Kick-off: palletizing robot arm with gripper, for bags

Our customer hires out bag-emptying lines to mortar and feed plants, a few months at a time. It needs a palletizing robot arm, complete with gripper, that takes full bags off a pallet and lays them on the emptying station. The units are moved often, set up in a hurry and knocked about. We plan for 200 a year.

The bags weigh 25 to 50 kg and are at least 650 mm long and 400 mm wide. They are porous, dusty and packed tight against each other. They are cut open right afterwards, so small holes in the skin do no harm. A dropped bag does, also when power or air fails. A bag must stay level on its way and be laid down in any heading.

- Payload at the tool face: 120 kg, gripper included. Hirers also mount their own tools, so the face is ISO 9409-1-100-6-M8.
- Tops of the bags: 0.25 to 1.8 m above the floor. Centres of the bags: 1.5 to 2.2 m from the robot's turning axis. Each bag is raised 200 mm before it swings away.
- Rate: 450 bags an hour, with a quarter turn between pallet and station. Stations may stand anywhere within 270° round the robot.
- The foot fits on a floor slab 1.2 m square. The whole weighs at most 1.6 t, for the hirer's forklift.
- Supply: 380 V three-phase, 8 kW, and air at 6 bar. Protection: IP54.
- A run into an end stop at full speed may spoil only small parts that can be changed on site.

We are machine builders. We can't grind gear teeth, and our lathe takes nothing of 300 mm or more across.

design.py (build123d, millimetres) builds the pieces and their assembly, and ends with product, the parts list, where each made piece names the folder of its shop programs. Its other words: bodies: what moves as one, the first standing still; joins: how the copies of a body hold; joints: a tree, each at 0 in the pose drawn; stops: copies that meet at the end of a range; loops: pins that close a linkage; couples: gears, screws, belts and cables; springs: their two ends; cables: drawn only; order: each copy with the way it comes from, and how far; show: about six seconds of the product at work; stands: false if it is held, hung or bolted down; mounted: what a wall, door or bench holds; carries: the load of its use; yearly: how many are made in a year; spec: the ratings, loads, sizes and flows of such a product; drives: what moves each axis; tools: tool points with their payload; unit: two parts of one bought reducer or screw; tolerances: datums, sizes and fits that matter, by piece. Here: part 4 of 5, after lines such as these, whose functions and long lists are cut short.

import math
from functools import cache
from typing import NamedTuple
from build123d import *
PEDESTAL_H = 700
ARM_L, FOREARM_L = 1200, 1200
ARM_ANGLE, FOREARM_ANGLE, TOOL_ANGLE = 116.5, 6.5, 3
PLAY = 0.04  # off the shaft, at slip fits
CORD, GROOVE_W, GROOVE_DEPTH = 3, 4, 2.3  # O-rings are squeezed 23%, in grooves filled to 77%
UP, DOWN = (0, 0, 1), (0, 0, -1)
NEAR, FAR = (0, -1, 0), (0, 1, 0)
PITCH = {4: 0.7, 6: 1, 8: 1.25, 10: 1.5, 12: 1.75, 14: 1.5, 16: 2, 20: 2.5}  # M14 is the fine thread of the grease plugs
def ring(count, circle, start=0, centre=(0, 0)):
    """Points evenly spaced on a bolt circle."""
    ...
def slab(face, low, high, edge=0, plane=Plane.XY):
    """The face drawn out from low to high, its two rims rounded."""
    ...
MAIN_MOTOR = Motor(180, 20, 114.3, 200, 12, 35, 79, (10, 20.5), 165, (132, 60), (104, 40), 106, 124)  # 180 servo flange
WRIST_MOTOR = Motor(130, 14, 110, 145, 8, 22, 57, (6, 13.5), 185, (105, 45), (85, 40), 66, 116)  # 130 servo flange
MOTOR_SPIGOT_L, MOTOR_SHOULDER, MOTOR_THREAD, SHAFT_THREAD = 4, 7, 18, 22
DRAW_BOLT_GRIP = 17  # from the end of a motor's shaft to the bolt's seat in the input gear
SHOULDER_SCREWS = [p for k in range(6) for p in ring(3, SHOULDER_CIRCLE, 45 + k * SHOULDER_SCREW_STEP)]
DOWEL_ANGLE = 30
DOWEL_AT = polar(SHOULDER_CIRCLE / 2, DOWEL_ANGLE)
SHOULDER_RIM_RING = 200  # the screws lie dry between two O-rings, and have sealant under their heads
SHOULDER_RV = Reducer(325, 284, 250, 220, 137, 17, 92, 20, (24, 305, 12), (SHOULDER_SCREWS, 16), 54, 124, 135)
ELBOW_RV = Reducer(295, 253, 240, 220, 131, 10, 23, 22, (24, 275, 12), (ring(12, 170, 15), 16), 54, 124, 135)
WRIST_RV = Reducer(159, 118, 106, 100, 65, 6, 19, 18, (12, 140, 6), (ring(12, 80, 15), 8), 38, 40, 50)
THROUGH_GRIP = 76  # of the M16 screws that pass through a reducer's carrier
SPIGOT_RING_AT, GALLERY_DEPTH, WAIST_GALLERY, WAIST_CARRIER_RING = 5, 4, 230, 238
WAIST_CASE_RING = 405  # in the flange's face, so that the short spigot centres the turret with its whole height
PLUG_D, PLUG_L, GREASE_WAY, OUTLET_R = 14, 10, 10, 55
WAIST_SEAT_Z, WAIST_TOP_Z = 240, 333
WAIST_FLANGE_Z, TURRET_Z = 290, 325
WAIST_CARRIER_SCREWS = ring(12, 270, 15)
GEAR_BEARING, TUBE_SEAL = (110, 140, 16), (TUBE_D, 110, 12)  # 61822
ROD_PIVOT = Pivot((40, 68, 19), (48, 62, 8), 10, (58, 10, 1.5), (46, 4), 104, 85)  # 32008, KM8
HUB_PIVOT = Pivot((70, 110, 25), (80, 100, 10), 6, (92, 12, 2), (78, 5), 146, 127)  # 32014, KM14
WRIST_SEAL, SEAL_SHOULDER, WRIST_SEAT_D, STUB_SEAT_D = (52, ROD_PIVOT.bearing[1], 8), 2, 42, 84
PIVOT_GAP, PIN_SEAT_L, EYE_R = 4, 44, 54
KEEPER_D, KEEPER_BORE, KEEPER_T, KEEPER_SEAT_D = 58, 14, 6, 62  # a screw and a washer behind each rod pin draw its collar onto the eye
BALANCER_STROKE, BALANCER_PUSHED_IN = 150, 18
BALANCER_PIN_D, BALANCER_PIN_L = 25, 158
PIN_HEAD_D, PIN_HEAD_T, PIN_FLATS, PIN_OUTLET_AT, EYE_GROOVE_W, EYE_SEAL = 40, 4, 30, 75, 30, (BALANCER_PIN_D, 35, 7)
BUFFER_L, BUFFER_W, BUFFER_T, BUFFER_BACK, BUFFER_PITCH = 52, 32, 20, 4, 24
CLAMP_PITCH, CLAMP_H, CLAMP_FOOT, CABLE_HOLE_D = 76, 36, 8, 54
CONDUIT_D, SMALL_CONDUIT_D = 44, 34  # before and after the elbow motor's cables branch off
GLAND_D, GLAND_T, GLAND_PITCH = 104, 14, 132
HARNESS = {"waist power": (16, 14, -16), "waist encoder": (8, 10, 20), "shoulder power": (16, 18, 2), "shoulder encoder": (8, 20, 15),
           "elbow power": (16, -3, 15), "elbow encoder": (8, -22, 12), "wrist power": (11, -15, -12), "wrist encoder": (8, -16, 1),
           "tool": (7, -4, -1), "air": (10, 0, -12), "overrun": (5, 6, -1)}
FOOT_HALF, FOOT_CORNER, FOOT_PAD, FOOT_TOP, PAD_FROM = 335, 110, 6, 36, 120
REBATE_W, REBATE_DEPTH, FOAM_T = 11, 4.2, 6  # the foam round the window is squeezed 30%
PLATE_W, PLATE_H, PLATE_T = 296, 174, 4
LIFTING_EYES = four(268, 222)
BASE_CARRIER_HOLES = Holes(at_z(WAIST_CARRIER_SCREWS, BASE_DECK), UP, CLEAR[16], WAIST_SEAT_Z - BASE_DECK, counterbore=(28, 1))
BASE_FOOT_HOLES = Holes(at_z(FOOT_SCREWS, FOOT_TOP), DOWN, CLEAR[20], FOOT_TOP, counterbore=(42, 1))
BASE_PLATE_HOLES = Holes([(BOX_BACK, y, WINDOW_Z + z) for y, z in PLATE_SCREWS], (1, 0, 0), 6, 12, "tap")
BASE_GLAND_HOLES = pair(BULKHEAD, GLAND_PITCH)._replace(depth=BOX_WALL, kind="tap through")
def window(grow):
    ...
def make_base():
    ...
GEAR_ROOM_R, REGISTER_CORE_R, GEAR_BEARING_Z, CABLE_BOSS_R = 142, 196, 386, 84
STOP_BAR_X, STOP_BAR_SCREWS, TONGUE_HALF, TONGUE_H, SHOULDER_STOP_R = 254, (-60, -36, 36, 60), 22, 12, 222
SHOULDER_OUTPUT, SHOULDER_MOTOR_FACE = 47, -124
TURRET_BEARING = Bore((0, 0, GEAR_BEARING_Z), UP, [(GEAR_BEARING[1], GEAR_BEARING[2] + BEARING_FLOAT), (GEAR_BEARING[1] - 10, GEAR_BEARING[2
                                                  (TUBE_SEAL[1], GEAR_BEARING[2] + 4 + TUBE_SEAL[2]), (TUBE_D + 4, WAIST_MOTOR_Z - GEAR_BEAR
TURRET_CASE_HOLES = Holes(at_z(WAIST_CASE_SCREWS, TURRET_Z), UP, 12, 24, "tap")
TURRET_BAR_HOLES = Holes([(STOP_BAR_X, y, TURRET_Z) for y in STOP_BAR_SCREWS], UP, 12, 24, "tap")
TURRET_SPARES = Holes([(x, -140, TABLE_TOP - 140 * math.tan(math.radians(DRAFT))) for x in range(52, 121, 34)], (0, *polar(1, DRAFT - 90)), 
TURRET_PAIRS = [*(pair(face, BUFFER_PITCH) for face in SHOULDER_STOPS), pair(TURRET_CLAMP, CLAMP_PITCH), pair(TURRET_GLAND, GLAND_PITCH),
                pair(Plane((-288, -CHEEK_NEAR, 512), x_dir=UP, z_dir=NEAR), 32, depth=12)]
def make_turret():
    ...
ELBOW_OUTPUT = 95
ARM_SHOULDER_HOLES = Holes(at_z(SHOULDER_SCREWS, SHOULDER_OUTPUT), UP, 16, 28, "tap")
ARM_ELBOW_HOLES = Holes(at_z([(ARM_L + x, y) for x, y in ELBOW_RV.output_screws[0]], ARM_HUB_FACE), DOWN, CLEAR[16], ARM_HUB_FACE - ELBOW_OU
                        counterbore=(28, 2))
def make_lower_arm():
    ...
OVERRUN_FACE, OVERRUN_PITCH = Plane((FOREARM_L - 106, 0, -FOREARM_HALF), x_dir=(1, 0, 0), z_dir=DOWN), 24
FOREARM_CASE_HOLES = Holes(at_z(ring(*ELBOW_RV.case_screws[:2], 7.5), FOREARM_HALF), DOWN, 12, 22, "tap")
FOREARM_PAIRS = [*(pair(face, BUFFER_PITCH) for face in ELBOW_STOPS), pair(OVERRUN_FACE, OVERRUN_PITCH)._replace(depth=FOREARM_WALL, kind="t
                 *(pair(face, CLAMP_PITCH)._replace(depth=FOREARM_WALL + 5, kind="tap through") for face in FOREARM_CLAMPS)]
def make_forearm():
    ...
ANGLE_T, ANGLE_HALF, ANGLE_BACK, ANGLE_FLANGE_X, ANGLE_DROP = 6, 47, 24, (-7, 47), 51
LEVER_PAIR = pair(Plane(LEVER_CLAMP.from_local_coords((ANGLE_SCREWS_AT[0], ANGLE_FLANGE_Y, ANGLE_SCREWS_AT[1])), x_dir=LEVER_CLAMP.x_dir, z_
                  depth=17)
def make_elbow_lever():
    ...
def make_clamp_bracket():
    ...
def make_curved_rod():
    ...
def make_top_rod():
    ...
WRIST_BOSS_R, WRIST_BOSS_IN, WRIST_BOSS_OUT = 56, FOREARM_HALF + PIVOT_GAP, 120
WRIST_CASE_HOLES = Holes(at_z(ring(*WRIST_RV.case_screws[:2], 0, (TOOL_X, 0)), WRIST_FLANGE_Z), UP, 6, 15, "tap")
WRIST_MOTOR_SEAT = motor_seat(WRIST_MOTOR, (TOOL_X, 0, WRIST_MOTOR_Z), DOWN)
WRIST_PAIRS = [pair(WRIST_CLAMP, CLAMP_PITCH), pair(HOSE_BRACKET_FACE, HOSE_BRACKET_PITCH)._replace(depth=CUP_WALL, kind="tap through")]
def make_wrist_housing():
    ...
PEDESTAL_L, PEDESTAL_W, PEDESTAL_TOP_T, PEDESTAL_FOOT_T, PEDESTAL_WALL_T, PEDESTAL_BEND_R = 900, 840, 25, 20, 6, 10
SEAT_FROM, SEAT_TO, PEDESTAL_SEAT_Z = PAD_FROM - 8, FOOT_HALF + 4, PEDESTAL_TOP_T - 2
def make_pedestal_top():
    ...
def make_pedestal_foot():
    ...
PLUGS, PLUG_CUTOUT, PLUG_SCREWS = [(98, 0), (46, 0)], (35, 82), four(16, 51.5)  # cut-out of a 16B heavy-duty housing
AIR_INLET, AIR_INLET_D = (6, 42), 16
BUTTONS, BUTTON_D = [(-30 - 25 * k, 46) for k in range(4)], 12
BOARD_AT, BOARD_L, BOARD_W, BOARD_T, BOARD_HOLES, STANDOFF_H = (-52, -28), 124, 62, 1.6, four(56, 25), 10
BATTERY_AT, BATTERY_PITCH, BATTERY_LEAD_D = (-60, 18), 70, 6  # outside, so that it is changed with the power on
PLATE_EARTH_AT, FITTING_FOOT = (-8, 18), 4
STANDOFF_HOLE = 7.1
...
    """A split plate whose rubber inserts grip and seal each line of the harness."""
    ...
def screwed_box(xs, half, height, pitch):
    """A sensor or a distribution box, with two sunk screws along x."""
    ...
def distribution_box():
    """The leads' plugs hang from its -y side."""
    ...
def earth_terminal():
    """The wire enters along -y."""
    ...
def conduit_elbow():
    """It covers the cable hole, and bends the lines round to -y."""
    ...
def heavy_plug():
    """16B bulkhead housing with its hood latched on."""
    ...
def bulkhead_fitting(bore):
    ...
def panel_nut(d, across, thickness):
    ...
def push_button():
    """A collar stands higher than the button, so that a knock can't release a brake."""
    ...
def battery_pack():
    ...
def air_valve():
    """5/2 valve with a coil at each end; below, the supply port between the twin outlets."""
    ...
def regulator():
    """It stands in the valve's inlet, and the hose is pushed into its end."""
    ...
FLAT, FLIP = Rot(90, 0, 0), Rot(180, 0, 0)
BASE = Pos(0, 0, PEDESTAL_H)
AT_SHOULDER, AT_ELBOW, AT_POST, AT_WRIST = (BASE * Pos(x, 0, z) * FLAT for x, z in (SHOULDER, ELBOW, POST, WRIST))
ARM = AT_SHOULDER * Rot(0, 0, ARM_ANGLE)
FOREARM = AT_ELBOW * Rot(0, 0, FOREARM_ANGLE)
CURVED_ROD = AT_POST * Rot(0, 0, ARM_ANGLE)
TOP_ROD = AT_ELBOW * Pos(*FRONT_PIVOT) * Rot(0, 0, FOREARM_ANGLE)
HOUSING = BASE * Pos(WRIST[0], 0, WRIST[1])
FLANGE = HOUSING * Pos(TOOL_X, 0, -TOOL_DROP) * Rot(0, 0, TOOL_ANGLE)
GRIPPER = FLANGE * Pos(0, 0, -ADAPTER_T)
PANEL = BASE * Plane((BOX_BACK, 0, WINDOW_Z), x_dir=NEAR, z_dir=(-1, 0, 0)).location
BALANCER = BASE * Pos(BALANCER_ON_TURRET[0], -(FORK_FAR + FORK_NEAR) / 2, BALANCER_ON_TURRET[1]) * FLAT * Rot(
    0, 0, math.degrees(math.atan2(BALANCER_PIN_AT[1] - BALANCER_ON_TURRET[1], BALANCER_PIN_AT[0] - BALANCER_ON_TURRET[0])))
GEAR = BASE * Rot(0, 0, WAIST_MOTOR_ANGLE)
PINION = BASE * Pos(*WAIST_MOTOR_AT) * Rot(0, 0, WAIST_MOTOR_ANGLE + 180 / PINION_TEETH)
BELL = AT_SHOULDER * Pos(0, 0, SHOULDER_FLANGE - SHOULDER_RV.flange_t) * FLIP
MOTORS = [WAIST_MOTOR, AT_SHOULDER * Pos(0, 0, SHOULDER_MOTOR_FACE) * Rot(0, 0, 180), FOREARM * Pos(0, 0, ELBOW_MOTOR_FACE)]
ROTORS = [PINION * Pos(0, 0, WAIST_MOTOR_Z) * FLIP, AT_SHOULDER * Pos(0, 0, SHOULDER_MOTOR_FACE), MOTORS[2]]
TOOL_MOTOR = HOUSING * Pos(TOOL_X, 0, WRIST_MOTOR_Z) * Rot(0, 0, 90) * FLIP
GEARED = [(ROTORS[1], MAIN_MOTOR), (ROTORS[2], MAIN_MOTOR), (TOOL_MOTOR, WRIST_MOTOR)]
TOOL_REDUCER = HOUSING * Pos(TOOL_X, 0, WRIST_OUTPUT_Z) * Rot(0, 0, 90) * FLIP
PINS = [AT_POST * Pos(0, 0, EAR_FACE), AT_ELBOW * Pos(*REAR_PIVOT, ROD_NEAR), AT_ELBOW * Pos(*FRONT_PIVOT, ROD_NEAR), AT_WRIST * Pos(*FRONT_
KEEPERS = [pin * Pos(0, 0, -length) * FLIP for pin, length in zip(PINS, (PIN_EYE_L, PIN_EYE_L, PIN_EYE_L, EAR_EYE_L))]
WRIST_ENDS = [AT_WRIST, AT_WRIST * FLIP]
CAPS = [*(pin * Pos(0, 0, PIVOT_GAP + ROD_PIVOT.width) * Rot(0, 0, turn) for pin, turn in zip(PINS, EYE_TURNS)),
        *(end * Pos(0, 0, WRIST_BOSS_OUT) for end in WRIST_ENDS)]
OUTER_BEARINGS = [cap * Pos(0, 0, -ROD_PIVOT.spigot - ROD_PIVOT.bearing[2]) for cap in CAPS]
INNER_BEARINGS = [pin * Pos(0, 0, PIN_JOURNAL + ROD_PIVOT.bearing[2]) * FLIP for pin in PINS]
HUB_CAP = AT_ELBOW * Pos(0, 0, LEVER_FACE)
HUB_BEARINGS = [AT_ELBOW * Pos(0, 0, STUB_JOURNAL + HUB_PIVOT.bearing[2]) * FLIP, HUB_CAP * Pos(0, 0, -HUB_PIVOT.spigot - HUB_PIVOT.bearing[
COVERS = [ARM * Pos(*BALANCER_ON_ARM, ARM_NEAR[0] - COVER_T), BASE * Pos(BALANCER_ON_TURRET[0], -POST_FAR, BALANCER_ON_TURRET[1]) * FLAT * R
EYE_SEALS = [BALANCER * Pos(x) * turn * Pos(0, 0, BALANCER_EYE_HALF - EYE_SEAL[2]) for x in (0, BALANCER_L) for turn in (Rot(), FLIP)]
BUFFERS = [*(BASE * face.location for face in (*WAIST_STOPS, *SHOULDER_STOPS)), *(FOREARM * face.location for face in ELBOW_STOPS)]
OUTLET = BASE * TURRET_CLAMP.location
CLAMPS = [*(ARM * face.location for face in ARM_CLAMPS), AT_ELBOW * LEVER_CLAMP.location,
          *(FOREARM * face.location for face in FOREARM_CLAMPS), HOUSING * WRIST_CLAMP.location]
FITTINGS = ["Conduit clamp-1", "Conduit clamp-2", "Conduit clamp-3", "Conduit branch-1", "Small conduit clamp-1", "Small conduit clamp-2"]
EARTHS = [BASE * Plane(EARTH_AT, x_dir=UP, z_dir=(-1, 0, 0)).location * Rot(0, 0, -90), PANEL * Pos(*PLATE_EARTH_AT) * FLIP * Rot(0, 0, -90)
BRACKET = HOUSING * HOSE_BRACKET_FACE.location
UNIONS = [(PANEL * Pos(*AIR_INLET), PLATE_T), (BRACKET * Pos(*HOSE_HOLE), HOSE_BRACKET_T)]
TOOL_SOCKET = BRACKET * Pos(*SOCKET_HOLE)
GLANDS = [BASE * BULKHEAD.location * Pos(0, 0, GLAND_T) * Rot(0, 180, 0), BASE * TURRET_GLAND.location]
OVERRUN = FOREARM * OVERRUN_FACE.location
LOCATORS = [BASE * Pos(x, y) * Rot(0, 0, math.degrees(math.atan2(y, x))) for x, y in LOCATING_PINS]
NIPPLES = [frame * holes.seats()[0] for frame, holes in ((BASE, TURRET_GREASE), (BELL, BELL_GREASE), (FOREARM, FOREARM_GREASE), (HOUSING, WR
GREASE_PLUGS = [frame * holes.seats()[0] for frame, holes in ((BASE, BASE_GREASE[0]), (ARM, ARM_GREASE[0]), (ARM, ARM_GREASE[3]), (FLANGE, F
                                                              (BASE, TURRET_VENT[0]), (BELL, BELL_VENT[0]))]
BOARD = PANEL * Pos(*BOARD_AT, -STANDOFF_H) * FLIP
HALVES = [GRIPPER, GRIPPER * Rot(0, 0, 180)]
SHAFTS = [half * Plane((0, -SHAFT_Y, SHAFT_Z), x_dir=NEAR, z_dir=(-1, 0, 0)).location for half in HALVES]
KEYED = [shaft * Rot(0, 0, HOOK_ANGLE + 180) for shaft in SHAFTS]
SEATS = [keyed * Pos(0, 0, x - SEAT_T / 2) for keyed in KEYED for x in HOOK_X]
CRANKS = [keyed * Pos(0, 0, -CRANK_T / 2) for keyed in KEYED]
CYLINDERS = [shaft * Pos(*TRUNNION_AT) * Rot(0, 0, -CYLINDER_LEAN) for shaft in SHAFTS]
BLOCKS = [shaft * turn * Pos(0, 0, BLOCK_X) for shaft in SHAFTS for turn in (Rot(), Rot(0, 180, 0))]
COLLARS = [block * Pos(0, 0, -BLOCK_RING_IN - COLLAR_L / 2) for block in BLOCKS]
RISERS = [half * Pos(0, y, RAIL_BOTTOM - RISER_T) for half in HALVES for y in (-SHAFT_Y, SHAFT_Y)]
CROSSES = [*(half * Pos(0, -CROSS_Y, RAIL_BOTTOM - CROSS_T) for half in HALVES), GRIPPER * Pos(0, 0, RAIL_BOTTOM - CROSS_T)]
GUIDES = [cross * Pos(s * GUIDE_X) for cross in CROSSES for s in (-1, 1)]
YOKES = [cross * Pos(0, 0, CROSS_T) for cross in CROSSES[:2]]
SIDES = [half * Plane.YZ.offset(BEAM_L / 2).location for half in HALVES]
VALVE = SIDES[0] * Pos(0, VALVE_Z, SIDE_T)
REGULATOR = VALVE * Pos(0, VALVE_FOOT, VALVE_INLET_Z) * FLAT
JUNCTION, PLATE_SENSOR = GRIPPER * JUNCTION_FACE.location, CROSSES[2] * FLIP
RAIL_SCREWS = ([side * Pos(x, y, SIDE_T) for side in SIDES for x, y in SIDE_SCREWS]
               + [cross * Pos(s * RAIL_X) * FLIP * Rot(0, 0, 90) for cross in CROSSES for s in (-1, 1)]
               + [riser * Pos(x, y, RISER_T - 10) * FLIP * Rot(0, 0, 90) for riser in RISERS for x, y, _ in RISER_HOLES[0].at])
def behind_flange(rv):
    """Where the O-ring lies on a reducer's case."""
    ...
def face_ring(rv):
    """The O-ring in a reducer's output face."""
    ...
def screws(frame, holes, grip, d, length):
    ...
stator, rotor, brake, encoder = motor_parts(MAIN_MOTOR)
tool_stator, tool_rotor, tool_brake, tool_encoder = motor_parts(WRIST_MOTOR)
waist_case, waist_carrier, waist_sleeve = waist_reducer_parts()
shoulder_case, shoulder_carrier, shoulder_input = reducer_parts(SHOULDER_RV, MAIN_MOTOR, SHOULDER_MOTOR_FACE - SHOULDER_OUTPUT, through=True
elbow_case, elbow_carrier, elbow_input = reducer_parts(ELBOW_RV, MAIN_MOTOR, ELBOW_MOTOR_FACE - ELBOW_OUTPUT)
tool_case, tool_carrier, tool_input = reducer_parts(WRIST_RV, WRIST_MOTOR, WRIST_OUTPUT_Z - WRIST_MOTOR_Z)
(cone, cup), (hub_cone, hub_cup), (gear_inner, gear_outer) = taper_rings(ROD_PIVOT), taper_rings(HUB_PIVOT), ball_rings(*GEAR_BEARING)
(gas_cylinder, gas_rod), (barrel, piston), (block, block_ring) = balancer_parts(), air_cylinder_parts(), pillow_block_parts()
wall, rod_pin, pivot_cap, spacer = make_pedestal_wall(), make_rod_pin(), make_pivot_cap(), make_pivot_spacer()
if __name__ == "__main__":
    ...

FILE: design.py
    balancer_pin, cover, side_plate, rail, cross_plate = make_balancer_pin(), make_pin_cover(), make_side_plate(), make_rail(), make_cross_plate()
    riser, yoke, bush, guide_rod, spring = make_bearing_riser(), make_cylinder_yoke(), make_guide_bush(), make_guide_rod(), make_plate_spring()
    hook_shaft, hook_seat, hook, crank, collar = make_hook_shaft(), make_hook_seat(), make_hook(), make_hook_crank(), shaft_collar()
    seal, wrist_seal, nut, pivot_shim = lip_seal(*ROD_PIVOT.seal), lip_seal(*WRIST_SEAL), locknut(ROD_PIVOT), shim(ROD_PIVOT)
    eye_seal, pin_nipple, keeper = lip_seal(BALANCER_PIN_D - PLAY, *EYE_SEAL[1:]), flush_nipple(), tube(KEEPER_D, KEEPER_BORE, 0, KEEPER_T)
    eye, pad, plug, button, nipple, terminal = lifting_eye(), buffer(), heavy_plug(), push_button(), grease_nipple(), earth_terminal()
    clamp, small_clamp, gland, support_ring = conduit_clamp(CONDUIT_D), conduit_clamp(SMALL_CONDUIT_D), harness_gland(), make_pivot_ring()
    stop_ring, guide_washer, in_groove = tube(21, GUIDE_D, 0, STOP_RING_T), tube(21, 8.4, 0, GUIDE_WASHER_T), GROOVE_DEPTH / 2
    washer, standoff = tube(37, 21, 0, 3), tube(STANDOFF_HOLE, 4, 0, STANDOFF_H + PLATE_T)
    motor_ring, slot_nut, key, guide_nut = o_ring(MAIN_MOTOR.o_ring), t_nut(), shaft_key(), nyloc_nut()
    plate_screw, trunnion, clevis, clip, flat_head = button_screw(6, 12), trunnion_screw(), clevis_pin(), e_clip(), countersunk_screw(6, 16)
    union, union_nut, button_nut, grub = bulkhead_fitting(10), panel_nut(AIR_INLET_D, 20, 5), panel_nut(BUTTON_D, 14, 2.5), set_screw(8, 10)

    assembly = Compound(children=[
        Pos() * make_pedestal_foot(),  # Pedestal foot-1
        *[Pos(0, 0, PEDESTAL_FOOT_T) * Rot(0, 0, a) * wall for a in (0, 180)],  # Pedestal wall
        Pos(0, 0, PEDESTAL_H - PEDESTAL_SEAT_Z) * make_pedestal_top(),  # Pedestal top-1
        LOCATORS[0] * locating_pin(False),  # Round locating pin-1
        LOCATORS[1] * locating_pin(True),  # Flattened locating pin-1
        BASE * make_base(),  # Base-1
        *[BASE * seat * washer for seat in BASE_FOOT_HOLES.seats(-1)],  # Foot washer
        *screws(BASE, BASE_FOOT_HOLES, 2, 20, 60),  # Foot screw
        *[BASE * Pos(x, y, FOOT_TOP - 1) * Rot(0, 0, 20) * eye for x, y in LIFTING_EYES],  # Lifting eye
        PANEL * slab(window(REBATE_W - 0.5) - window(0.5), -REBATE_DEPTH, FOAM_T - REBATE_DEPTH),  # Panel gasket-1
        PANEL * make_connector_plate(),  # Connector plate-1
        *[BASE * seat * plate_screw for seat in BASE_PLATE_HOLES.seats(PLATE_T)],  # Panel screw
        *[PANEL * Pos(x, y, PLATE_T) * plug for x, y in PLUGS],  # Cabinet plug
        *screws(PANEL, PLATE_PLUG_HOLES, FITTING_FOOT, 4, 8),  # Plug screw
        *[place * Pos(0, 0, t) * union for place, t in UNIONS],  # Air union
        *[place * union_nut for place, _ in UNIONS],  # Union nut
        *[PANEL * Pos(x, y, PLATE_T) * button for x, y in BUTTONS],  # Brake release button
        *[PANEL * Pos(x, y) * button_nut for x, y in BUTTONS],  # Button nut
        *[PANEL * Pos(x, y, PLATE_T) * FLIP * standoff for x, y in PLATE_STANDOFFS],  # Board standoff
        BOARD * make_brake_release_board(),  # Brake release board-1
        *[BOARD * Pos(x, y, BOARD_T) * cap_screw(4, 8) for x, y in BOARD_HOLES],  # Board screw
        PANEL * Pos(*BATTERY_AT, PLATE_T) * battery_pack(),  # Encoder battery-1
        *screws(PANEL, PLATE_BATTERY_HOLES, FITTING_FOOT, 4, 8),  # Battery screw
        *[place * terminal for place in EARTHS],  # Earth terminal
        *[place * Pos(0, 0, FITTING_FOOT) * cap_screw(4, 8) for place in EARTHS],  # Earth screw
        *[place * gland for place in GLANDS],  # Harness gland
        *screws(BASE, BASE_GLAND_HOLES, GLAND_T, 6, 25) + screws(BASE, TURRET_PAIRS[3], GLAND_T, 6, 25),  # Gland screw with thread sealant
        BASE * make_cable_tube(),  # Cable tube-1
        BASE * make_tube_liner(),  # Tube liner-1

        BASE * waist_carrier,  # Waist reducer carrier-1
        BASE * waist_case,  # Waist reducer case-1
        GEAR * waist_sleeve,  # Waist reducer input-1
        BASE * Pos(0, 0, WAIST_SEAT_Z + in_groove) * o_ring(WAIST_CARRIER_RING),  # Waist carrier O-ring-1
        BASE * Pos(0, 0, TURRET_Z - in_groove) * o_ring(WAIST_CASE_RING),  # Waist case O-ring-1
        *screws(BASE, BASE_CARRIER_HOLES, -1, 16, 60),  # Waist carrier screw
        GEAR * make_centre_gear(),  # Centre gear-1
        *screws(GEAR, GEAR_HOLES, -GEAR_HOLES.counterbore[1], 8, 30),  # Centre gear screw
        BASE * Pos(0, 0, GEAR_BEARING_Z) * gear_inner,  # Centre bearing inner ring-1
        BASE * Pos(0, 0, GEAR_BEARING_Z) * gear_outer,  # Centre bearing outer ring-1
        BASE * make_turret(),  # Turret-1
        *screws(BASE, TURRET_SPARES, 0, 8, 12),  # Blanking screw with thread lock
        BASE * Pos(0, 0, GEAR_BEARING_Z + TURRET_BEARING.steps[2][1]) * FLIP * lip_seal(*TUBE_SEAL),  # Tube seal-1
        *screws(BASE, TURRET_CASE_HOLES, TURRET_Z - WAIST_FLANGE_Z, 12, 55),  # Waist case screw
        BASE * Plane((STOP_BAR_X - BAR_T / 2, 0, TURRET_Z), x_dir=FAR, z_dir=(1, 0, 0)).location * make_stop_bar(),  # Stop bar-1
        *screws(BASE, TURRET_BAR_HOLES, BAR_H, 12, 55),  # Stop bar screw
        PINION * make_waist_pinion(),  # Waist pinion-1
        PINION * Pos(0, 0, PINION_Z) * tube(44, 8.4, -4, 0),  # Pinion washer-1
        PINION * Pos(0, 0, PINION_Z - 4) * FLIP * cap_screw(8, 20),  # Pinion screw with thread lock-1
        *[place * stator for place in MOTORS],  # Main motor stator
        *[place * rotor for place in ROTORS],  # Main motor rotor
        *[place * brake for place in MOTORS],  # Main motor brake
        *[place * encoder for place in MOTORS],  # Main motor encoder
        *[place * Pos(0, 0, in_groove) * motor_ring for place in MOTORS],  # Main motor O-ring
        *[place * Pos(x, y, -MAIN_MOTOR.flange_t) * FLIP * cap_screw(12, 35) for place in MOTORS for x, y in ring(4, MAIN_MOTOR.circle, 45)],  # Main motor screw
        *[place * Pos(0, 0, m.shaft_l + DRAW_BOLT_GRIP) * cap_screw(8, 35) for place, m in GEARED],  # Input gear screw with thread lock

        AT_SHOULDER * Pos(0, 0, SHOULDER_OUTPUT) * shoulder_case,  # Shoulder reducer case-1
        ARM * Pos(0, 0, SHOULDER_OUTPUT) * shoulder_carrier,  # Shoulder reducer carrier-1
        AT_SHOULDER * Pos(0, 0, SHOULDER_OUTPUT) * shoulder_input,  # Shoulder reducer input gear-1
        AT_SHOULDER * Pos(0, 0, SHOULDER_OUTPUT) * behind_flange(SHOULDER_RV) * stretched_ring(SHOULDER_RV.tail),  # Shoulder case O-ring-1
        ARM * Pos(0, 0, SHOULDER_OUTPUT) * face_ring(SHOULDER_RV),  # Shoulder carrier O-ring-1
        ARM * Pos(0, 0, SHOULDER_OUTPUT - in_groove) * o_ring(SHOULDER_RIM_RING),  # Shoulder rim O-ring-1
        *[BELL * Pos(x, y) * cap_screw(12, 40) for x, y in ring(*BELL_SCREWS, NOTCH_ANGLE)],  # Shoulder case screw
        BELL * make_motor_adapter(),  # Motor adapter-1
        *screws(BELL, BELL_HOLES, 0, 12, 55),  # Adapter screw
        ARM * make_lower_arm(),  # Lower arm-1
        ARM * Pos(*DOWEL_AT, SHOULDER_OUTPUT) * Rot(0, 0, DOWEL_ANGLE) * FLIP * locating_pin(True),  # Shoulder dowel-1
        *screws(ARM, ARM_SHOULDER_HOLES, THROUGH_GRIP, 16, 100),  # Shoulder output screw
        BALANCER * gas_cylinder,  # Balancer cylinder-1
        BALANCER * gas_rod,  # Balancer rod-1
        *[place * Pos(0, 0, -BALANCER_PIN_L) * balancer_pin for place in COVERS],  # Balancer pin
        *[place * eye_seal for place in EYE_SEALS],  # Balancer seal
        *[place * Pos(0, 0, PIN_HEAD_T) * pin_nipple for place in COVERS],  # Pin grease nipple
        *[place * cover for place in COVERS],  # Pin cover
        *[place * seat * flat_head for place in COVERS for seat in COVER_HOLES.seats()],  # Cover screw

        FOREARM * Pos(0, 0, ELBOW_OUTPUT) * elbow_case,  # Elbow reducer case-1
        ARM * Pos(ARM_L, 0, ELBOW_OUTPUT) * elbow_carrier,  # Elbow reducer carrier-1
        FOREARM * Pos(0, 0, ELBOW_OUTPUT) * elbow_input,  # Elbow reducer input gear-1
        FOREARM * Pos(0, 0, ELBOW_OUTPUT) * behind_flange(ELBOW_RV) * stretched_ring(ELBOW_RV.spigot),  # Elbow case O-ring-1
        ARM * Pos(ARM_L, 0, ELBOW_OUTPUT) * face_ring(ELBOW_RV),  # Elbow carrier O-ring-1
        FOREARM * make_forearm(),  # Forearm-1
        OVERRUN * screwed_box((-20, 34), 10, 20, OVERRUN_PITCH),  # Overrun sensor-1
        *screws(FOREARM, FOREARM_PAIRS[2], BOX_GRIP, 6, 20),  # Overrun sensor screw
        *screws(FOREARM, FOREARM_CASE_HOLES, ELBOW_RV.flange_t, 12, 40),  # Elbow case screw
        *screws(ARM, ARM_ELBOW_HOLES, -ARM_ELBOW_HOLES.counterbore[1], 16, 60),  # Elbow output screw
        ARM * Pos(ARM_L) * make_elbow_shaft(),  # Elbow shaft-1
        AT_ELBOW * make_elbow_lever(),  # Elbow lever-1
        HUB_CAP * Pos(0, 0, -HUB_PIVOT.width) * lip_seal(*HUB_PIVOT.seal),  # Hub seal-1
        *[place * hub_cone for place in HUB_BEARINGS],  # Hub bearing cone
        *[place * hub_cup for place in HUB_BEARINGS],  # Hub bearing cup
        HUB_BEARINGS[0] * FLIP * make_hub_spacer(),  # Hub spacer-1
        HUB_CAP * Pos(0, 0, -HUB_PIVOT.spigot) * make_hub_ring(),  # Hub ring-1
        HUB_CAP * Pos(0, 0, -HUB_PIVOT.nut[1]) * locknut(HUB_PIVOT),  # Hub locknut-1
        HUB_CAP * Pos(0, 0, -HUB_PIVOT.spigot) * shim(HUB_PIVOT),  # Hub shim-1
        HUB_CAP * make_hub_cap(),  # Hub cap-1
        *[HUB_CAP * seat * flat_head for seat in cap_holes(HUB_PIVOT).seats()],  # Hub cap screw
        CLAMPS[2] * make_clamp_bracket(),  # Clamp bracket-1
        *screws(AT_ELBOW, LEVER_PAIR, ANGLE_T, 6, 20),  # Clamp bracket screw
        CURVED_ROD * make_curved_rod(),  # Curved rod-1
        TOP_ROD * make_top_rod(),  # Top rod-1
        *[place * rod_pin for place in PINS],  # Rod pin
        *[place * keeper for place in KEEPERS],  # Keeper washer
        *[place * Pos(0, 0, KEEPER_T) * cap_screw(12, 30) for place in KEEPERS],  # Keeper screw with thread lock
        *[pin * Pos(0, 0, PIVOT_GAP) * seal for pin in PINS],  # Pivot seal
        *[end * Pos(0, 0, WRIST_BOSS_IN + SEAL_SHOULDER) * wrist_seal for end in WRIST_ENDS],  # Wrist seal
        *[place * cone for place in OUTER_BEARINGS + INNER_BEARINGS],  # Pivot bearing cone
        *[place * cup for place in OUTER_BEARINGS + INNER_BEARINGS],  # Pivot bearing cup
        *[place * FLIP * spacer for place in INNER_BEARINGS],  # Pivot spacer
        *[place * Pos(0, 0, -ROD_PIVOT.spigot) * support_ring for place in CAPS],  # Pivot ring
        *[place * Pos(0, 0, -ROD_PIVOT.nut[1]) * nut for place in CAPS],  # Pivot locknut
        *[place * Pos(0, 0, -ROD_PIVOT.spigot) * pivot_shim for place in CAPS],  # Pivot shim
        *[place * pivot_cap for place in CAPS],  # Pivot cap
        *[place * seat * flat_head for place in CAPS for seat in cap_holes(ROD_PIVOT).seats()],  # Pivot cap screw

        HOUSING * make_wrist_housing(),  # Wrist housing-1
        AT_WRIST * make_wrist_shaft(),  # Wrist shaft-1
        WRIST_ENDS[1] * make_wrist_sleeve(),  # Wrist sleeve-1
        TOOL_MOTOR * tool_stator,  # Wrist motor stator-1
        TOOL_MOTOR * tool_rotor,  # Wrist motor rotor-1
        TOOL_MOTOR * tool_brake,  # Wrist motor brake-1
        TOOL_MOTOR * tool_encoder,  # Wrist motor encoder-1
        TOOL_MOTOR * Pos(0, 0, in_groove) * o_ring(WRIST_MOTOR.o_ring),  # Wrist motor O-ring-1
        *screws(HOUSING, WRIST_MOTOR_SEAT[2], WRIST_MOTOR.flange_t, 8, 25),  # Wrist motor screw
        TOOL_REDUCER * Rot(0, 0, 15) * tool_case,  # Wrist reducer case-1
        TOOL_REDUCER * Rot(0, 0, 60 - TOOL_ANGLE) * tool_carrier,  # Wrist reducer carrier-1
        TOOL_REDUCER * tool_input,  # Wrist reducer input gear-1
        TOOL_REDUCER * behind_flange(WRIST_RV) * stretched_ring(WRIST_RV.spigot),  # Wrist case O-ring-1
        *screws(HOUSING, WRIST_CASE_HOLES, WRIST_RV.flange_t, 6, 30),  # Wrist case screw
        TOOL_REDUCER * face_ring(WRIST_RV),  # Wrist carrier O-ring-1
        FLANGE * make_tool_flange(),  # Tool flange-1
        *screws(FLANGE, FLANGE_HOLES[0], -FLANGE_HOLES[0].counterbore[1], 8, 20),  # Flange screw
        BRACKET * make_hose_bracket(),  # Hose bracket-1
        *screws(HOUSING, WRIST_PAIRS[1], HOSE_BRACKET_T, 6, 16),  # Bracket screw with thread lock
        TOOL_SOCKET * Pos(0, 0, HOSE_BRACKET_T) * bulkhead_fitting(HARNESS["tool"][0]),  # Tool socket-1
        TOOL_SOCKET * union_nut,  # Socket nut-1
        *[place * pad for place in BUFFERS],  # Buffer
        *[place * Pos(s * BUFFER_PITCH / 2, 0, BUFFER_BACK) * flat_head for place in BUFFERS for s in (-1, 1)],  # Buffer screw
        OUTLET * conduit_elbow(),  # Conduit elbow-1
        *[place * clamp for place in CLAMPS[:3]],  # Conduit clamp
        CLAMPS[3] * conduit_branch(),  # Conduit branch-1
        *[place * small_clamp for place in CLAMPS[4:]],  # Small conduit clamp
        *[place * Pos(s * CLAMP_PITCH / 2, 0, CLAMP_FOOT) * cap_screw(6, 20) for place in [*CLAMPS, OUTLET] for s in (-1, 1)],  # Clamp screw
        *[place * nipple for place in NIPPLES],  # Grease nipple
        *[place * set_screw(PLUG_D, PLUG_L) for place in GREASE_PLUGS],  # Grease plug

        GRIPPER * make_tool_adapter(),  # Tool adapter-1
        GRIPPER * Pos(*FLANGE_DOWEL[0], -5) * dowel(8, 24),  # Flange dowel-1
        GRIPPER * make_gripper_beam(),  # Gripper beam-1
        *[GRIPPER * Pos(x, y, -BEAM_WALL) * FLIP * cap_screw(8, 30) for x, y in FLANGE_SCREWS],  # Tool screw
        *[place * side_plate for place in SIDES],  # Side plate
        VALVE * air_valve(),  # Air valve-1
        *screws(SIDES[0], SIDE_HOLES[1], BOX_GRIP, 6, 20),  # Valve screw
        REGULATOR * regulator(),  # Pressure regulator-1
        JUNCTION * distribution_box(),  # Distribution box-1
        *screws(GRIPPER, BEAM_PAIR, BOX_GRIP, 6, 20),  # Box screw with thread lock
        *[half * Pos(RAIL_X, 0, RAIL_Z) * FLAT * rail for half in HALVES],  # Rail
        *[place * cap_screw(8, 22) for place in RAIL_SCREWS],  # Rail screw
        *[place * Pos(0, 0, -10) * slot_nut for place in RAIL_SCREWS],  # Slot nut
        *[place * cross_plate for place in CROSSES],  # Cross plate
        PLATE_SENSOR * screwed_box((-30, 30), 12, 30, YOKE_PITCH),  # Plate sensor-1
        *[PLATE_SENSOR * Pos(s * YOKE_PITCH / 2, 0, BOX_GRIP) * cap_screw(6, 20) for s in (-1, 1)],  # Plate sensor screw with thread lock
        *[place * riser for place in RISERS],  # Bearing riser
        *[place * block for place in BLOCKS],  # Pillow block housing
        *[place * block_ring for place in BLOCKS],  # Pillow block ring
        *[place * Pos(0, -HOOK_SHAFT_D / 2 + PLAY / 4 - 6, 19) * FLAT * set_screw(6, 6) for place in BLOCKS],  # Ring set screw
        *[place * collar for place in COLLARS],  # Shaft collar
        *[place * Pos(0, -HOOK_SHAFT_D / 2 + PLAY / 4 - 10) * FLAT * grub for place in COLLARS],  # Collar set screw with thread lock

        *[place * Pos(s * BLOCK_PITCH / 2, BLOCK_H - BLOCK_FOOT) * FLAT * cap_screw(10, 35) for place in BLOCKS for s in (-1, 1)],  # Pillow block screw
        *[place * hook_shaft for place in KEYED],  # Hook shaft
        *[place * key for place in KEYED],  # Shaft key
        *[place * hook_seat for place in SEATS],  # Hook seat
        *[place * Pos(0, 0, SEAT_T / 2) * Rot(0, 0, 180) * hook for place in SEATS],  # Hook
        *[place * Pos(-HOOK_FLAT_X, HOOK_D / 2 - HOOK_FLAT_DEPTH + 10, SEAT_T / 2) * Rot(-90, 0, 0) * grub for place in SEATS],  # Hook set screw with thread lock
        *[place * crank for place in CRANKS],  # Hook crank
        *[keyed * Pos(KEY[2] + 10, 0, x) * Rot(0, 90, 0) * grub for keyed in KEYED for x in (*HOOK_X, 0)],  # Key set screw with thread lock
        *[place * yoke for place in YOKES],  # Cylinder yoke
        *[place * Pos(s * YOKE_PITCH / 2, 0, YOKE_T) * cap_screw(6, 16) for place in YOKES for s in (-1, 1)],  # Yoke screw with thread lock
        *[place * barrel for place in CYLINDERS],  # Air cylinder barrel
        *[place * piston for place in CYLINDERS],  # Air cylinder rod
        *[place * turn * Pos(0, 0, CYLINDER_FLAT) * trunnion for place in CYLINDERS for turn in (Rot(), FLIP)],  # Trunnion screw
        *[shaft * Pos(*CRANK_PIN_AT) * clevis for shaft in SHAFTS],  # Clevis pin
        *[shaft * Pos(*CRANK_PIN_AT, -CLEVIS_HALF - 1.52) * Rot(0, 0, 180) * clip for shaft in SHAFTS],  # Clevis clip
        *[place * bush for place in GUIDES],  # Guide bush
        *[place * Pos(0, 0, CROSS_T - GUIDE_L) * guide_rod for place in GUIDES],  # Guide rod
        *[place * Pos(0, 0, CROSS_T) * stop_ring for place in GUIDES],  # Stop ring
        *[place * Pos(0, 0, CROSS_T + STOP_RING_T) * guide_washer for place in GUIDES],  # Guide washer
        *[place * Pos(0, 0, CROSS_T + STOP_RING_T + GUIDE_WASHER_T) * guide_nut for place in GUIDES],  # Guide nut
        *[place * Pos(0, 0, CROSS_T - GUIDE_L) * spring for place in GUIDES],  # Plate spring
        GRIPPER * Pos(0, 0, PRESS_Z - PRESS_T) * make_pressure_plate(),  # Pressure plate-1
        *[place * Pos(0, 0, CROSS_T - GUIDE_L - PRESS_T) * FLIP * plate_screw for place in GUIDES],  # Pressure plate screw with thread lock
    ])


# ---------------------------------------------------------------- the product
def c(name, *numbers):
    """Names of copies: c("Hook", 3) is Hook-3, c("Hook", 1, 4) is Hook-1 to Hook-4."""
    first, last = (numbers or (1,))[0], (numbers or (1,))[-1]
    return [f"{name}-{k}" for k in range(first, last + 1)]


def spot(frame, *point):
    return [round(v, 3) for v in (frame * Pos(*point)).position]


def heading(frame, *way):
    return [round(v, 6) for v in (frame * Pos(*way)).position - frame.position]


def made(name, material, finish, **more):
    return {name: {"folder": name.lower().replace(" ", "_"), "material": material, "finish": finish, **more}}


def bought(what, *names, **more):
    return {name: {"bought": what, **more} for name in names}


def thread(male, d, start, end, pitch=None):
    return {"male": male, "d": d, "pitch": pitch or PITCH[d], "from": list(start), "to": list(end)}


def shaft_thread(pivot, step):
    return thread(True, step[0], (0, 0, step[1]), (0, 0, step[2]), pivot.nut[2])


def shaft_end(m):
    return [thread(False, 8, (0, 0, m.shaft_l), (0, 0, m.shaft_l - SHAFT_THREAD))]


def unit(what, parts):
    return {name: {"bought": what, "grams": grams, "finish": finish, "material": "steel", **({"threads": threads[0]} if threads else {})}
            for name, grams, finish, *threads in parts}


def put(copies, way, travel):
    return {"put": copies, "from": list(way), "travel": travel}


def group(name, first, *steps):
    return {"group": name, "steps": [{"put": first}, *steps]}


def hinge(name, on, moves, frame, axis=UP, at=(0, 0, 0), **more):
    return {"name": name, "type": "hinge", "on": on, "moves": moves, "at": spot(frame, *at), "axis": heading(frame, *axis), **more}


YELLOW, GREY, DARK = "#f7b500 paint", "#767c82 paint", "#565b63 paint"
IRON, DUCTILE, MILD, S355, C45 = "cast iron", "ductile iron", "mild steel S235", "structural steel S355", "steel C45"
ALLOY, GEAR_STEEL, STAINLESS, HOOK_STEEL = "alloy steel 42CrMo4", "case-hardening steel 16MnCr5", "stainless steel 304", "stainless steel 420"
ALU, PROFILE_ALU, BRONZE, ACETAL = "aluminium 6061-T6", "aluminium 6063-T6", "phosphor bronze", "acetal (POM)"
MAIN_SERVO = ("AC servo motor 400 V 5.5 kW, 35 N m rated, 88 N m peak, 1500 rpm rated, 3000 rpm at most, 180 flange, "
              "with 24 V brake 72 N m and 23-bit absolute encoder")
WRIST_SERVO = ("AC servo motor 400 V 1.5 kW, 7.2 N m rated, 21 N m peak, 2000 rpm rated, 3000 rpm at most, 130 flange, "
               "with 24 V brake 12 N m and 23-bit absolute encoder")

pieces = {
    **made("Pedestal foot", MILD, GREY), **made("Pedestal wall", MILD, GREY), **made("Pedestal top", MILD, GREY),
    **made("Base", DUCTILE, YELLOW), **made("Turret", DUCTILE, YELLOW), **made("Motor adapter", IRON, YELLOW),
    **made("Lower arm", DUCTILE, YELLOW), **made("Forearm", DUCTILE, YELLOW), **made("Wrist housing", DUCTILE, YELLOW),
    **made("Elbow lever", DUCTILE, YELLOW), **made("Curved rod", DUCTILE, YELLOW), **made("Top rod", DUCTILE, YELLOW),
    **made("Connector plate", MILD, YELLOW), **made("Brake release board", "FR4", "green plastic"), **made("Cable tube", S355, "steel"),
    **made("Centre gear", GEAR_STEEL, "steel"), **made("Waist pinion", GEAR_STEEL, "steel"), **made("Stop bar", S355, YELLOW),
    **made("Balancer pin", ALLOY, "steel"), **made("Pin cover", C45, "blackened steel"), **made("Tube liner", ACETAL, "white plastic"),
    **made("Rod pin", ALLOY, "steel", threads=[shaft_thread(ROD_PIVOT, ROD_PIN.outside[-1])]),
    **made("Elbow shaft", ALLOY, "steel", threads=[shaft_thread(HUB_PIVOT, ELBOW_SHAFT.outside[-1])]),
    **made("Wrist shaft", ALLOY, "steel", threads=[shaft_thread(ROD_PIVOT, WRIST_SHAFT.outside[k]) for k in (0, -1)]),
    **made("Pivot cap", C45, YELLOW), **made("Hub cap", C45, YELLOW), **made("Pivot spacer", C45, "steel"), **made("Hub spacer", C45, "steel"),
    **made("Pivot ring", C45, "steel"), **made("Hub ring", C45, "steel"), **made("Wrist sleeve", ALLOY, "steel"),
    **made("Tool flange", C45, "blackened steel"), **made("Tool adapter", C45, "blackened steel"), **made("Hose bracket", MILD, "black paint"),
    **made("Clamp bracket", MILD, "black paint"),
    **made("Gripper beam", MILD, DARK), **made("Side plate", MILD, DARK), **made("Rail", PROFILE_ALU, "aluminium"),
    **made("Cross plate", S355, "zinc steel"), **made("Bearing riser", ALU, "aluminium"), **made("Cylinder yoke", S355, "zinc steel"),
    **made("Hook shaft", C45, "blackened steel"), **made("Hook seat", C45, "blackened steel"), **made("Hook crank", C45, "#8a5a44 paint"),
    **made("Hook", HOOK_STEEL, "stainless steel"),
    **made("Guide bush", BRONZE, "nickel"), **made("Guide rod", C45, "chrome"), **made("Plate spring", "spring steel", "zinc steel"),
    **made("Pressure plate", STAINLESS, "stainless steel"),

    **unit(MAIN_SERVO, [("Main motor stator", 16500, "black paint"), ("Main motor rotor", 7500, "steel", shaft_end(MAIN_MOTOR)),
                        ("Main motor brake", 4200, "black paint"), ("Main motor encoder", 800, "black plastic")]),
    **unit(WRIST_SERVO, [("Wrist motor stator", 6300, "black paint"), ("Wrist motor rotor", 2200, "steel", shaft_end(WRIST_MOTOR)),
                         ("Wrist motor brake", 1800, "black paint"), ("Wrist motor encoder", 500, "black plastic")]),
    **unit("hollow cycloidal reducer, size 320C, ratio 35.6, rated 3136 N m, with angular-contact main bearings and seals",
           [("Waist reducer case", 38000, YELLOW),
            ("Waist reducer carrier", 42000, "steel", [thread(False, 16, (x, y, WAIST_SEAT_Z), (x, y, WAIST_SEAT_Z + 31)) for x, y in WAIST_CARRIER_SCREWS]),
            ("Waist reducer input", 5000, "steel", [thread(False, 8, (x, y, GEAR_Z), (x, y, WAIST_TOP_Z + 2)) for x, y in ring(6, GEAR_CIRCLE)])]),
    **unit("cycloidal reducer, size 500N, ratio 192.75, rated 4900 N m, with angular-contact main bearings and seals",
           [("Shoulder reducer case", 22000, "steel"), ("Shoulder reducer carrier", 34000, "steel"), ("Shoulder reducer input gear", 1200, "steel")]),
    **unit("cycloidal reducer, size 380N, ratio 117, rated 3724 N m, with angular-contact main bearings and seals",
           [("Elbow reducer case", 13000, YELLOW), ("Elbow reducer input gear", 1200, "steel"),
            ("Elbow reducer carrier", 30000, "steel", [thread(False, 16, (x, y, 0), (x, y, -31)) for x, y in ELBOW_RV.output_screws[0]])]),
    **unit("cycloidal reducer, size 42N, ratio 81, rated 412 N m, with angular-contact main bearings and seals",
           [("Wrist reducer case", 2900, YELLOW), ("Wrist reducer input gear", 300, "steel"),
            ("Wrist reducer carrier", 3100, "blackened steel", [thread(False, 8, (x, y, 0), (x, y, -15)) for x, y in WRIST_RV.output_screws[0]])]),
    **unit(f"nitrogen gas spring balancer, stroke {BALANCER_STROKE}, 23 kN extended, 30 kN after 115 of its stroke, with filling valve, "
           "and two bronze bushes in each eye",
           [("Balancer cylinder", 11000, "black paint"), ("Balancer rod", 5000, "blackened steel")]),
    **unit("ball bearing 61822, 110 x 140 x 16", [("Centre bearing inner ring", 280, "steel"), ("Centre bearing outer ring", 320, "steel")]),
    **unit("tapered roller bearing 32008, 40 x 68 x 19", [("Pivot bearing cone", 180, "steel"), ("Pivot bearing cup", 90, "steel")]),
    **unit("tapered roller bearing 32014, 70 x 110 x 25", [("Hub bearing cone", 560, "steel"), ("Hub bearing cup", 280, "steel")]),
    **unit("pillow block ball bearing UCP205", [("Pillow block housing", 600, "#6f8480 paint"),
                                                ("Pillow block ring", 170, "steel", [thread(False, 6, (0, -19, 19), (0, -12.5, 19))])]),
    **unit("pneumatic cylinder, bore 63, stroke 100, worked at 3 bar, with rod clevis and two reed switch sensors",
           [("Air cylinder barrel", 1100, "aluminium", [thread(False, 8, (0, 0, s * CYLINDER_FLAT), (0, 0, s * (CYLINDER_FLAT - 15))) for s in (1, -1)]),
            ("Air cylinder rod", 750, "chrome")]),
    **bought("locknut KM8, M40 x 1.5, self-locking", "Pivot locknut", finish="steel", material="steel",
             threads=[thread(False, 40, (0, 0, 0), (0, 0, ROD_PIVOT.nut[1]), 1.5)]),
    **bought("locknut KM14, M70 x 2, self-locking", "Hub locknut", finish="steel", material="steel",
             threads=[thread(False, 70, (0, 0, 0), (0, 0, HUB_PIVOT.nut[1]), 2)]),
    **{name: {"bought": "radial lip seal {} x {} x {}, NBR".format(*size), "material": "rubber NBR", "finish": "black rubber"}
       for name, size in (("Pivot seal", ROD_PIVOT.seal), ("Wrist seal", WRIST_SEAL), ("Hub seal", HUB_PIVOT.seal), ("Tube seal", TUBE_SEAL),
                          ("Balancer seal", EYE_SEAL))},
    **{f"{name} O-ring": {"bought": f"ORING {bore}x{CORD}", "material": "rubber NBR"} for name, bore in (
        ("Main motor", MAIN_MOTOR.o_ring), ("Wrist motor", WRIST_MOTOR.o_ring), ("Waist carrier", WAIST_CARRIER_RING), ("Waist case", WAIST_CASE_RING),
        ("Shoulder carrier", SHOULDER_RV.face_ring), ("Shoulder rim", SHOULDER_RIM_RING), ("Elbow carrier", ELBOW_RV.face_ring), ("Wrist carrier", WRIST_RV.face_ring))},
    **{f"{name} case O-ring": {"bought": f"O-ring NBR 70, cord {CORD}, bore {bore} before it is stretched", "material": "rubber NBR", "finish": "black rubber"}
       for name, bore in (("Shoulder", 240), ("Elbow", 242), ("Wrist", 110))},
    **{name: {"bought": f"laminated bearing shim for a {pivot.bearing[1]} bore, peeled in steps of 0.05", "finish": "steel", "material": "steel"}
       for name, pivot in (("Pivot shim", ROD_PIVOT), ("Hub shim", HUB_PIVOT))},
    **bought("lifting eye bolt DIN 580 M16", "Lifting eye", finish="zinc steel", material="steel", threads=[thread(True, 16, (0, 0, 0), (0, 0, -27))]),
    **bought("grease nipple DIN 71412 M8", "Grease nipple", finish="zinc steel", material="steel", threads=[thread(True, 8, (0, 0, 0), (0, 0, -6))]),
    **bought("flush grease nipple DIN 3405 M8", "Pin grease nipple", finish="blackened steel", material="steel", threads=[thread(True, 8, (0, 0, 0), (0, 0, -6))]),
    **bought("taper plug DIN 906 M14 x 1.5, coated with thread sealant", "Grease plug", finish="zinc steel", material="steel",
             threads=[thread(True, PLUG_D, (0, 0, 0), (0, 0, -PLUG_L))]),
    **bought("locating pin DIN 6321 B 16", "Round locating pin", finish="steel", material="steel"),
    **bought("locating pin DIN 6321 C 16", "Flattened locating pin", "Shoulder dowel", finish="steel", material="steel"),
    **bought("shoulder screw ISO 7379 10 x 8, M8, thread lock", "Trunnion screw", finish="brass", material="steel",
             threads=[thread(True, 8, (0, 0, 0), (0, 0, -12))]),
    **bought("slot-8 T-nut M8", "Slot nut", finish="zinc steel", material="steel", threads=[thread(False, 8, (0, 0, -4.3), (0, 0, -11))]),
    **bought("polyurethane buffer 52 x 32 x 20 on a steel back", "Buffer", finish="black plastic", grams=75),
    **{name: {"bought": f"{what}, polyamide with steel sleeves", "finish": "#2b2d30 plastic", "material": "PA6", "grams": grams} for name, what, grams in (
        ("Conduit clamp", f"hinged clamp for {CONDUIT_D} conduit", 110), ("Small conduit clamp", f"hinged clamp for {SMALL_CONDUIT_D} conduit", 90),
        ("Conduit branch", f"hinged Y-branch from {CONDUIT_D} to {SMALL_CONDUIT_D} conduit, with a cable grommet in its spur", 210),
        ("Conduit elbow", f"swept flange elbow for {CONDUIT_D} conduit, with a cable grommet", 210))},
    **bought("split cable gland plate IP65 with rubber grommets for 11 lines, strain relief and flange gasket", "Harness gland", finish="#2b2d30 plastic",
             material="PA6", grams=130),
    **bought("self-adhesive closed-cell EPDM foam strip 10 x 6, 750 long", "Panel gasket", finish="black rubber", material="foam"),
    **bought("inductive safety sensor 24 V 30 mA, two channels, range 6 mm, IP67", "Overrun sensor", finish="#2b2d30 plastic", grams=60),
    **bought("laser distance sensor 24 V 40 mA, range 50 to 250 mm, 0 to 10 V, IP67", "Plate sensor", finish="#2b2d30 plastic", grams=70),
    **bought("distribution box 24 V 2 A, seven M8 sockets, 12-core coiled lead with M12 plug, IP67", "Distribution box", finish="#2b2d30 plastic", grams=160),
    **bought("M12 bulkhead feed-through socket, 12 pins, keyed, 30 V 1.5 A, M16 x 1.5", "Tool socket", finish="nickel", grams=35,
             threads=[thread(True, AIR_INLET_D, (0, 0, 0), (0, 0, -16), 1.5)]),
    **bought("panel nut M16 x 1.5", "Socket nut", finish="nickel", material="brass", threads=[thread(False, AIR_INLET_D, (0, 0, 0), (0, 0, -5), 1.5)]),
    **bought("in-line pressure regulator G1/4, fixed at 3 bar, with non-return valve and 10 mm push-in inlet", "Pressure regulator", finish="aluminium", grams=45,
             threads=[thread(True, G_QUARTER[0], (0, 0, 0), (0, 0, -8), G_QUARTER[1])]),
    **bought("earth terminal for 6 mm2 and M4, with a toothed foot", "Earth terminal", finish="nickel", material="brass"),
    **bought("polyurethane buffer ring 12 x 21 x 6", "Stop ring", finish="black plastic", material="TPU"),
    **bought("heavy washer DIN 7349 8.4 x 21 x 4", "Guide washer", finish="zinc steel", material="steel"),
    **bought("heavy-duty connector 16B, modular, keyed, housing with hood, 500 V 40 A", "Cabinet plug", finish="#d9dadb paint", grams=520),
    **bought("push-in bulkhead union for 10 mm tube, M16 x 1", "Air union", finish="nickel", grams=35,
             threads=[thread(True, AIR_INLET_D, (0, 0, 0), (0, 0, -16), 1)]),
    **bought("panel nut M16 x 1", "Union nut", finish="nickel", material="brass", threads=[thread(False, AIR_INLET_D, (0, 0, 0), (0, 0, -5), 1)]),
    **bought("panel nut M12 x 0.75", "Button nut", finish="nickel", material="brass", threads=[thread(False, BUTTON_D, (0, 0, 0), (0, 0, -2.5), 0.75)]),
    **bought("push button 12 mm with guard collar, momentary, 24 V 2 A", "Brake release button", finish="black plastic", grams=8,
             threads=[thread(True, BUTTON_D, (0, 0, 0), (0, 0, -20), 0.75)]),
    **bought("encoder battery 3.6 V 5.2 Ah, two primary ER14505 cells in a lidded holder with blocking diodes and fuse", "Encoder battery",
             finish="black plastic", grams=55),
    **bought("5/2 double solenoid valve 24 V 3 W, G1/4, with a plug on each coil, twin outlets and throttle silencers", "Air valve",
             finish="#2f3134 paint", grams=450,
             threads=[thread(False, G_QUARTER[0], (0, VALVE_FOOT, VALVE_INLET_Z), (0, VALVE_FOOT + 11, VALVE_INLET_Z), G_QUARTER[1])]),
    **bought("key steel DIN 6880 8 x 7, 240 long, ends rounded", "Shaft key", finish="steel", material="steel C45"),
    **bought("clevis pin 16 x 48 with groove", "Clevis pin", finish="zinc steel", material="steel"), **bought("DIN6799 12", "Clevis clip"),
    **bought("shaft end washer 44 x 8.4 x 4", "Pinion washer", finish="steel", material="steel"),
    **bought(f"heavy washer DIN 1052 {KEEPER_BORE} x {KEEPER_D} x {KEEPER_T}", "Keeper washer", finish="zinc steel", material="steel"),
    **bought("ISO4762 M12x30", "Keeper screw with thread lock", finish="blackened steel"),
    **bought("STANDOFF M4x14", "Board standoff"), **bought("ISO7089 M20", "Foot washer"), **bought("ISO2338 8x24", "Flange dowel"),
    **bought("ISO7040 M8", "Guide nut"),
    **bought("ISO4762 M20x60", "Foot screw", finish="blackened steel"), **bought("ISO4762 M16x100 12.9", "Shoulder output screw", finish="blackened steel"),
    **bought("ISO4762 M16x60 12.9", "Waist carrier screw", finish="blackened steel"),
    **bought("ISO4762 M16x60 12.9", "Elbow output screw", finish=YELLOW),
    **bought("ISO4762 M12x55 12.9", "Waist case screw", "Adapter screw", finish="blackened steel"), **bought("ISO4762 M12x55 12.9", "Stop bar screw", finish=YELLOW),
    **bought("ISO4762 M12x40 12.9", "Shoulder case screw", finish="blackened steel"), **bought("ISO4762 M12x40 12.9", "Elbow case screw", finish=YELLOW),
    **bought("ISO4762 M8x12", "Blanking screw with thread lock", finish=YELLOW),
    **bought("ISO4762 M8x35", "Input gear screw with thread lock", finish="blackened steel"), **bought("ISO4762 M12x35", "Main motor screw", finish="blackened steel"),
    **bought("ISO4762 M10x35", "Pillow block screw"), **bought("ISO4762 M8x22", "Rail screw", finish="blackened steel"),
    **bought("ISO4762 M8x30", "Centre gear screw", "Tool screw"), **bought("ISO4762 M8x25", "Wrist motor screw"),
    **bought("ISO4762 M8x20 12.9", "Pinion screw with thread lock", "Flange screw", finish="blackened steel"),
    **bought("ISO4762 M6x30 12.9", "Wrist case screw", finish=YELLOW), **bought("ISO4762 M6x25", "Gland screw with thread sealant"),
    **bought("ISO4762 M6x20", "Clamp screw", "Valve screw", "Overrun sensor screw", "Box screw with thread lock", "Plate sensor screw with thread lock"),
    **bought("ISO4762 M6x20", "Clamp bracket screw", finish="zinc steel"),
    **bought("ISO4762 M6x16", "Bracket screw with thread lock", "Yoke screw with thread lock"),
    **bought("ISO4762 M4x8", "Plug screw", "Board screw", "Battery screw", "Earth screw"),
    **bought("ISO7380 M6x12", "Panel screw", "Pressure plate screw with thread lock", finish="blackened steel"),
    **bought("ISO10642 M6x16", "Pivot cap screw", "Hub cap screw", finish=YELLOW),
    **bought("ISO10642 M6x16", "Cover screw", "Buffer screw", finish="blackened steel"),
    **bought("ISO4026 M8x10", "Hook set screw with thread lock", "Key set screw with thread lock", "Collar set screw with thread lock"),
    **bought("set collar DIN 705 A 25, 25 x 40 x 16", "Shaft collar", finish="#8a5a44 paint", material="steel",
             threads=[thread(False, 8, (0, -COLLAR_D / 2, 0), (0, -HOOK_SHAFT_D / 2, 0))]),
    **bought("ISO4026 M6x6", "Ring set screw"),
}


def motor(k):
    return c("Main motor stator", k) + c("Main motor brake", k) + c("Main motor encoder", k)


def motor_fixing(k):
    return c("Main motor O-ring", k) + c("Main motor screw", 4 * k - 3, 4 * k) + c("Grease nipple", k)


def turning_on_pin(k):
    """What is fast on pin k (1 to 4), or on an end of the wrist shaft (5, 6)."""
    pin = c("Rod pin", k) + c("Keeper washer", k) + c("Keeper screw with thread lock", k)
    inner = pin + c("Pivot bearing cone", k + 6) + c("Pivot spacer", k) if k <= 4 else []
    return inner + c("Pivot bearing cone", k) + c("Pivot ring", k) + c("Pivot locknut", k)


def in_eye(k):
    inner = c("Pivot bearing cup", k + 6) + c("Pivot seal", k) if k <= 4 else c("Wrist seal", k - 4)
    return inner + c("Pivot bearing cup", k) + c("Pivot shim", k) + c("Pivot cap", k) + c("Pivot cap screw", 6 * k - 5, 6 * k)


def clamp_on(*numbers):
    """Conduit fittings, counted from the base, with their screws."""
    return [copy for k in numbers for copy in (FITTINGS[k - 1], *c("Clamp screw", 2 * k - 1, 2 * k))]


def screwed(name, screw, first, last):
    return c(name, first, last) + c(screw, 2 * first - 1, 2 * last)


def covered(k):
    return c("Balancer pin", k) + c("Pin grease nipple", k) + c("Pin cover", k) + c("Cover screw", 3 * k - 2, 3 * k)


ENDS = {1: "near", 2: "far"}
bodies = {
    "base": c("Base"),
    "turret": [*c("Turret"), *c("Waist reducer case"), *c("Waist case O-ring"), *c("Waist case screw", 1, 18), *c("Centre bearing outer ring"),
               *c("Tube seal"), *c("Stop bar"), *c("Stop bar screw", 1, 4), *motor(1), *motor_fixing(1), *motor(2), *motor_fixing(2),
               *c("Shoulder reducer case"), *c("Shoulder case O-ring"), *c("Shoulder case screw", 1, 12), *c("Motor adapter"), *c("Adapter screw", 1, 12),
               *turning_on_pin(1), *covered(2), *screwed("Buffer", "Buffer screw", 3, 4), *c("Conduit elbow"), *c("Clamp screw", 13, 14),
               *screwed("Harness gland", "Gland screw with thread sealant", 2, 2), *c("Grease plug", 5, 6), *c("Blanking screw with thread lock", 1, 3)],
    "centre gear": [*c("Centre gear"), *c("Waist reducer input"), *c("Centre gear screw", 1, 6), *c("Centre bearing inner ring")],
    "waist rotor": [*c("Main motor rotor", 1), *c("Waist pinion"), *c("Pinion washer"), *c("Pinion screw with thread lock")],
    "lower arm": [*c("Lower arm"), *c("Shoulder reducer carrier"), *c("Shoulder carrier O-ring"), *c("Shoulder rim O-ring"), *c("Shoulder dowel"),
                  *c("Shoulder output screw", 1, len(SHOULDER_SCREWS)),
                  *c("Elbow reducer carrier"), *c("Elbow output screw", 1, 12), *c("Elbow shaft"), *c("Hub bearing cone", 1, 2), *c("Hub spacer"),
                  *c("Hub ring"), *c("Hub locknut"), *covered(1), *clamp_on(1, 2), *c("Elbow carrier O-ring"), *c("Grease plug", 2, 3)],
    "shoulder rotor": [*c("Main motor rotor", 2), *c("Shoulder reducer input gear"), *c("Input gear screw with thread lock", 1)],
    "balancer cylinder": c("Balancer cylinder") + c("Balancer seal", 1, 2), "balancer rod": c("Balancer rod") + c("Balancer seal", 3, 4),
    "forearm": [*c("Forearm"), *c("Elbow reducer case"), *c("Elbow case O-ring"), *c("Elbow case screw", 1, 24), *motor(3), *motor_fixing(3),
                *c("Wrist shaft"), *c("Wrist sleeve"), *turning_on_pin(5), *turning_on_pin(6), *screwed("Buffer", "Buffer screw", 5, 6), *clamp_on(4, 5),
                *screwed("Overrun sensor", "Overrun sensor screw", 1, 1)],
    "elbow rotor": [*c("Main motor rotor", 3), *c("Elbow reducer input gear"), *c("Input gear screw with thread lock", 2)],
    "elbow lever": [*c("Elbow lever"), *c("Hub seal"), *c("Hub bearing cup", 1, 2), *c("Hub shim"), *c("Hub cap"), *c("Hub cap screw", 1, 6),
                    *in_eye(2), *in_eye(3), *screwed("Clamp bracket", "Clamp bracket screw", 1, 1), *clamp_on(3)],
    "curved rod": [*c("Curved rod"), *in_eye(1), *turning_on_pin(2)],
    "top rod": [*c("Top rod"), *turning_on_pin(3), *in_eye(4)],
    "wrist": [*c("Wrist housing"), *turning_on_pin(4), *in_eye(5), *in_eye(6), *c("Wrist motor stator"), *c("Wrist motor brake"), *c("Wrist motor encoder"),
              *c("Wrist motor O-ring"), *c("Wrist motor screw", 1, 4), *c("Wrist reducer case"), *c("Wrist case O-ring"), *c("Wrist case screw", 1, 12),
              *c("Hose bracket"), *c("Bracket screw with thread lock", 1, 2), *c("Air union", 2), *c("Union nut", 2),
              *c("Tool socket"), *c("Socket nut"), *c("Grease nipple", 4), *clamp_on(6)],
    "wrist rotor": [*c("Wrist motor rotor"), *c("Wrist reducer input gear"), *c("Input gear screw with thread lock", 3)],
    "gripper": [*c("Tool flange"), *c("Wrist reducer carrier"), *c("Flange screw", 1, 12), *c("Tool adapter"), *c("Flange dowel"), *c("Gripper beam"),
                *c("Tool screw", 1, 6), *c("Side plate", 1, 2), *screwed("Air valve", "Valve screw", 1, 1), *c("Rail", 1, 2), *c("Rail screw", 1, 22),
                *c("Slot nut", 1, 22), *c("Cross plate", 1, 3), *c("Bearing riser", 1, 4), *screwed("Pillow block housing", "Pillow block screw", 1, 4),
                *screwed("Cylinder yoke", "Yoke screw with thread lock", 1, 2), *c("Guide bush", 1, 6), *c("Plate spring", 1, 6),
                *c("Wrist carrier O-ring"), *c("Grease plug", 4), *c("Pressure regulator"), *screwed("Distribution box", "Box screw with thread lock", 1, 1),
                *screwed("Plate sensor", "Plate sensor screw with thread lock", 1, 1)],
    "pressure plate": [*c("Pressure plate"), *c("Pressure plate screw with thread lock", 1, 6),
                       *(copy for name in ("Guide rod", "Stop ring", "Guide washer", "Guide nut") for copy in c(name, 1, 6))],
    **{f"{end} hooks": [*c("Hook shaft", k), *c("Shaft key", k), *c("Hook crank", k), *c("Key set screw with thread lock", 5 * k - 4, 5 * k),
                        *(copy for name in ("Pillow block ring", "Ring set screw", "Shaft collar", "Collar set screw with thread lock")
                          for copy in c(name, 2 * k - 1, 2 * k)),
                        *(copy for name in ("Hook seat", "Hook", "Hook set screw with thread lock") for copy in c(name, 4 * k - 3, 4 * k))]
       for k, end in ENDS.items()},
    **{f"{end} barrel": screwed("Air cylinder barrel", "Trunnion screw", k, k) for k, end in ENDS.items()},
    **{f"{end} piston": c("Air cylinder rod", k) + c("Clevis pin", k) + c("Clevis clip", k) for k, end in ENDS.items()},
}
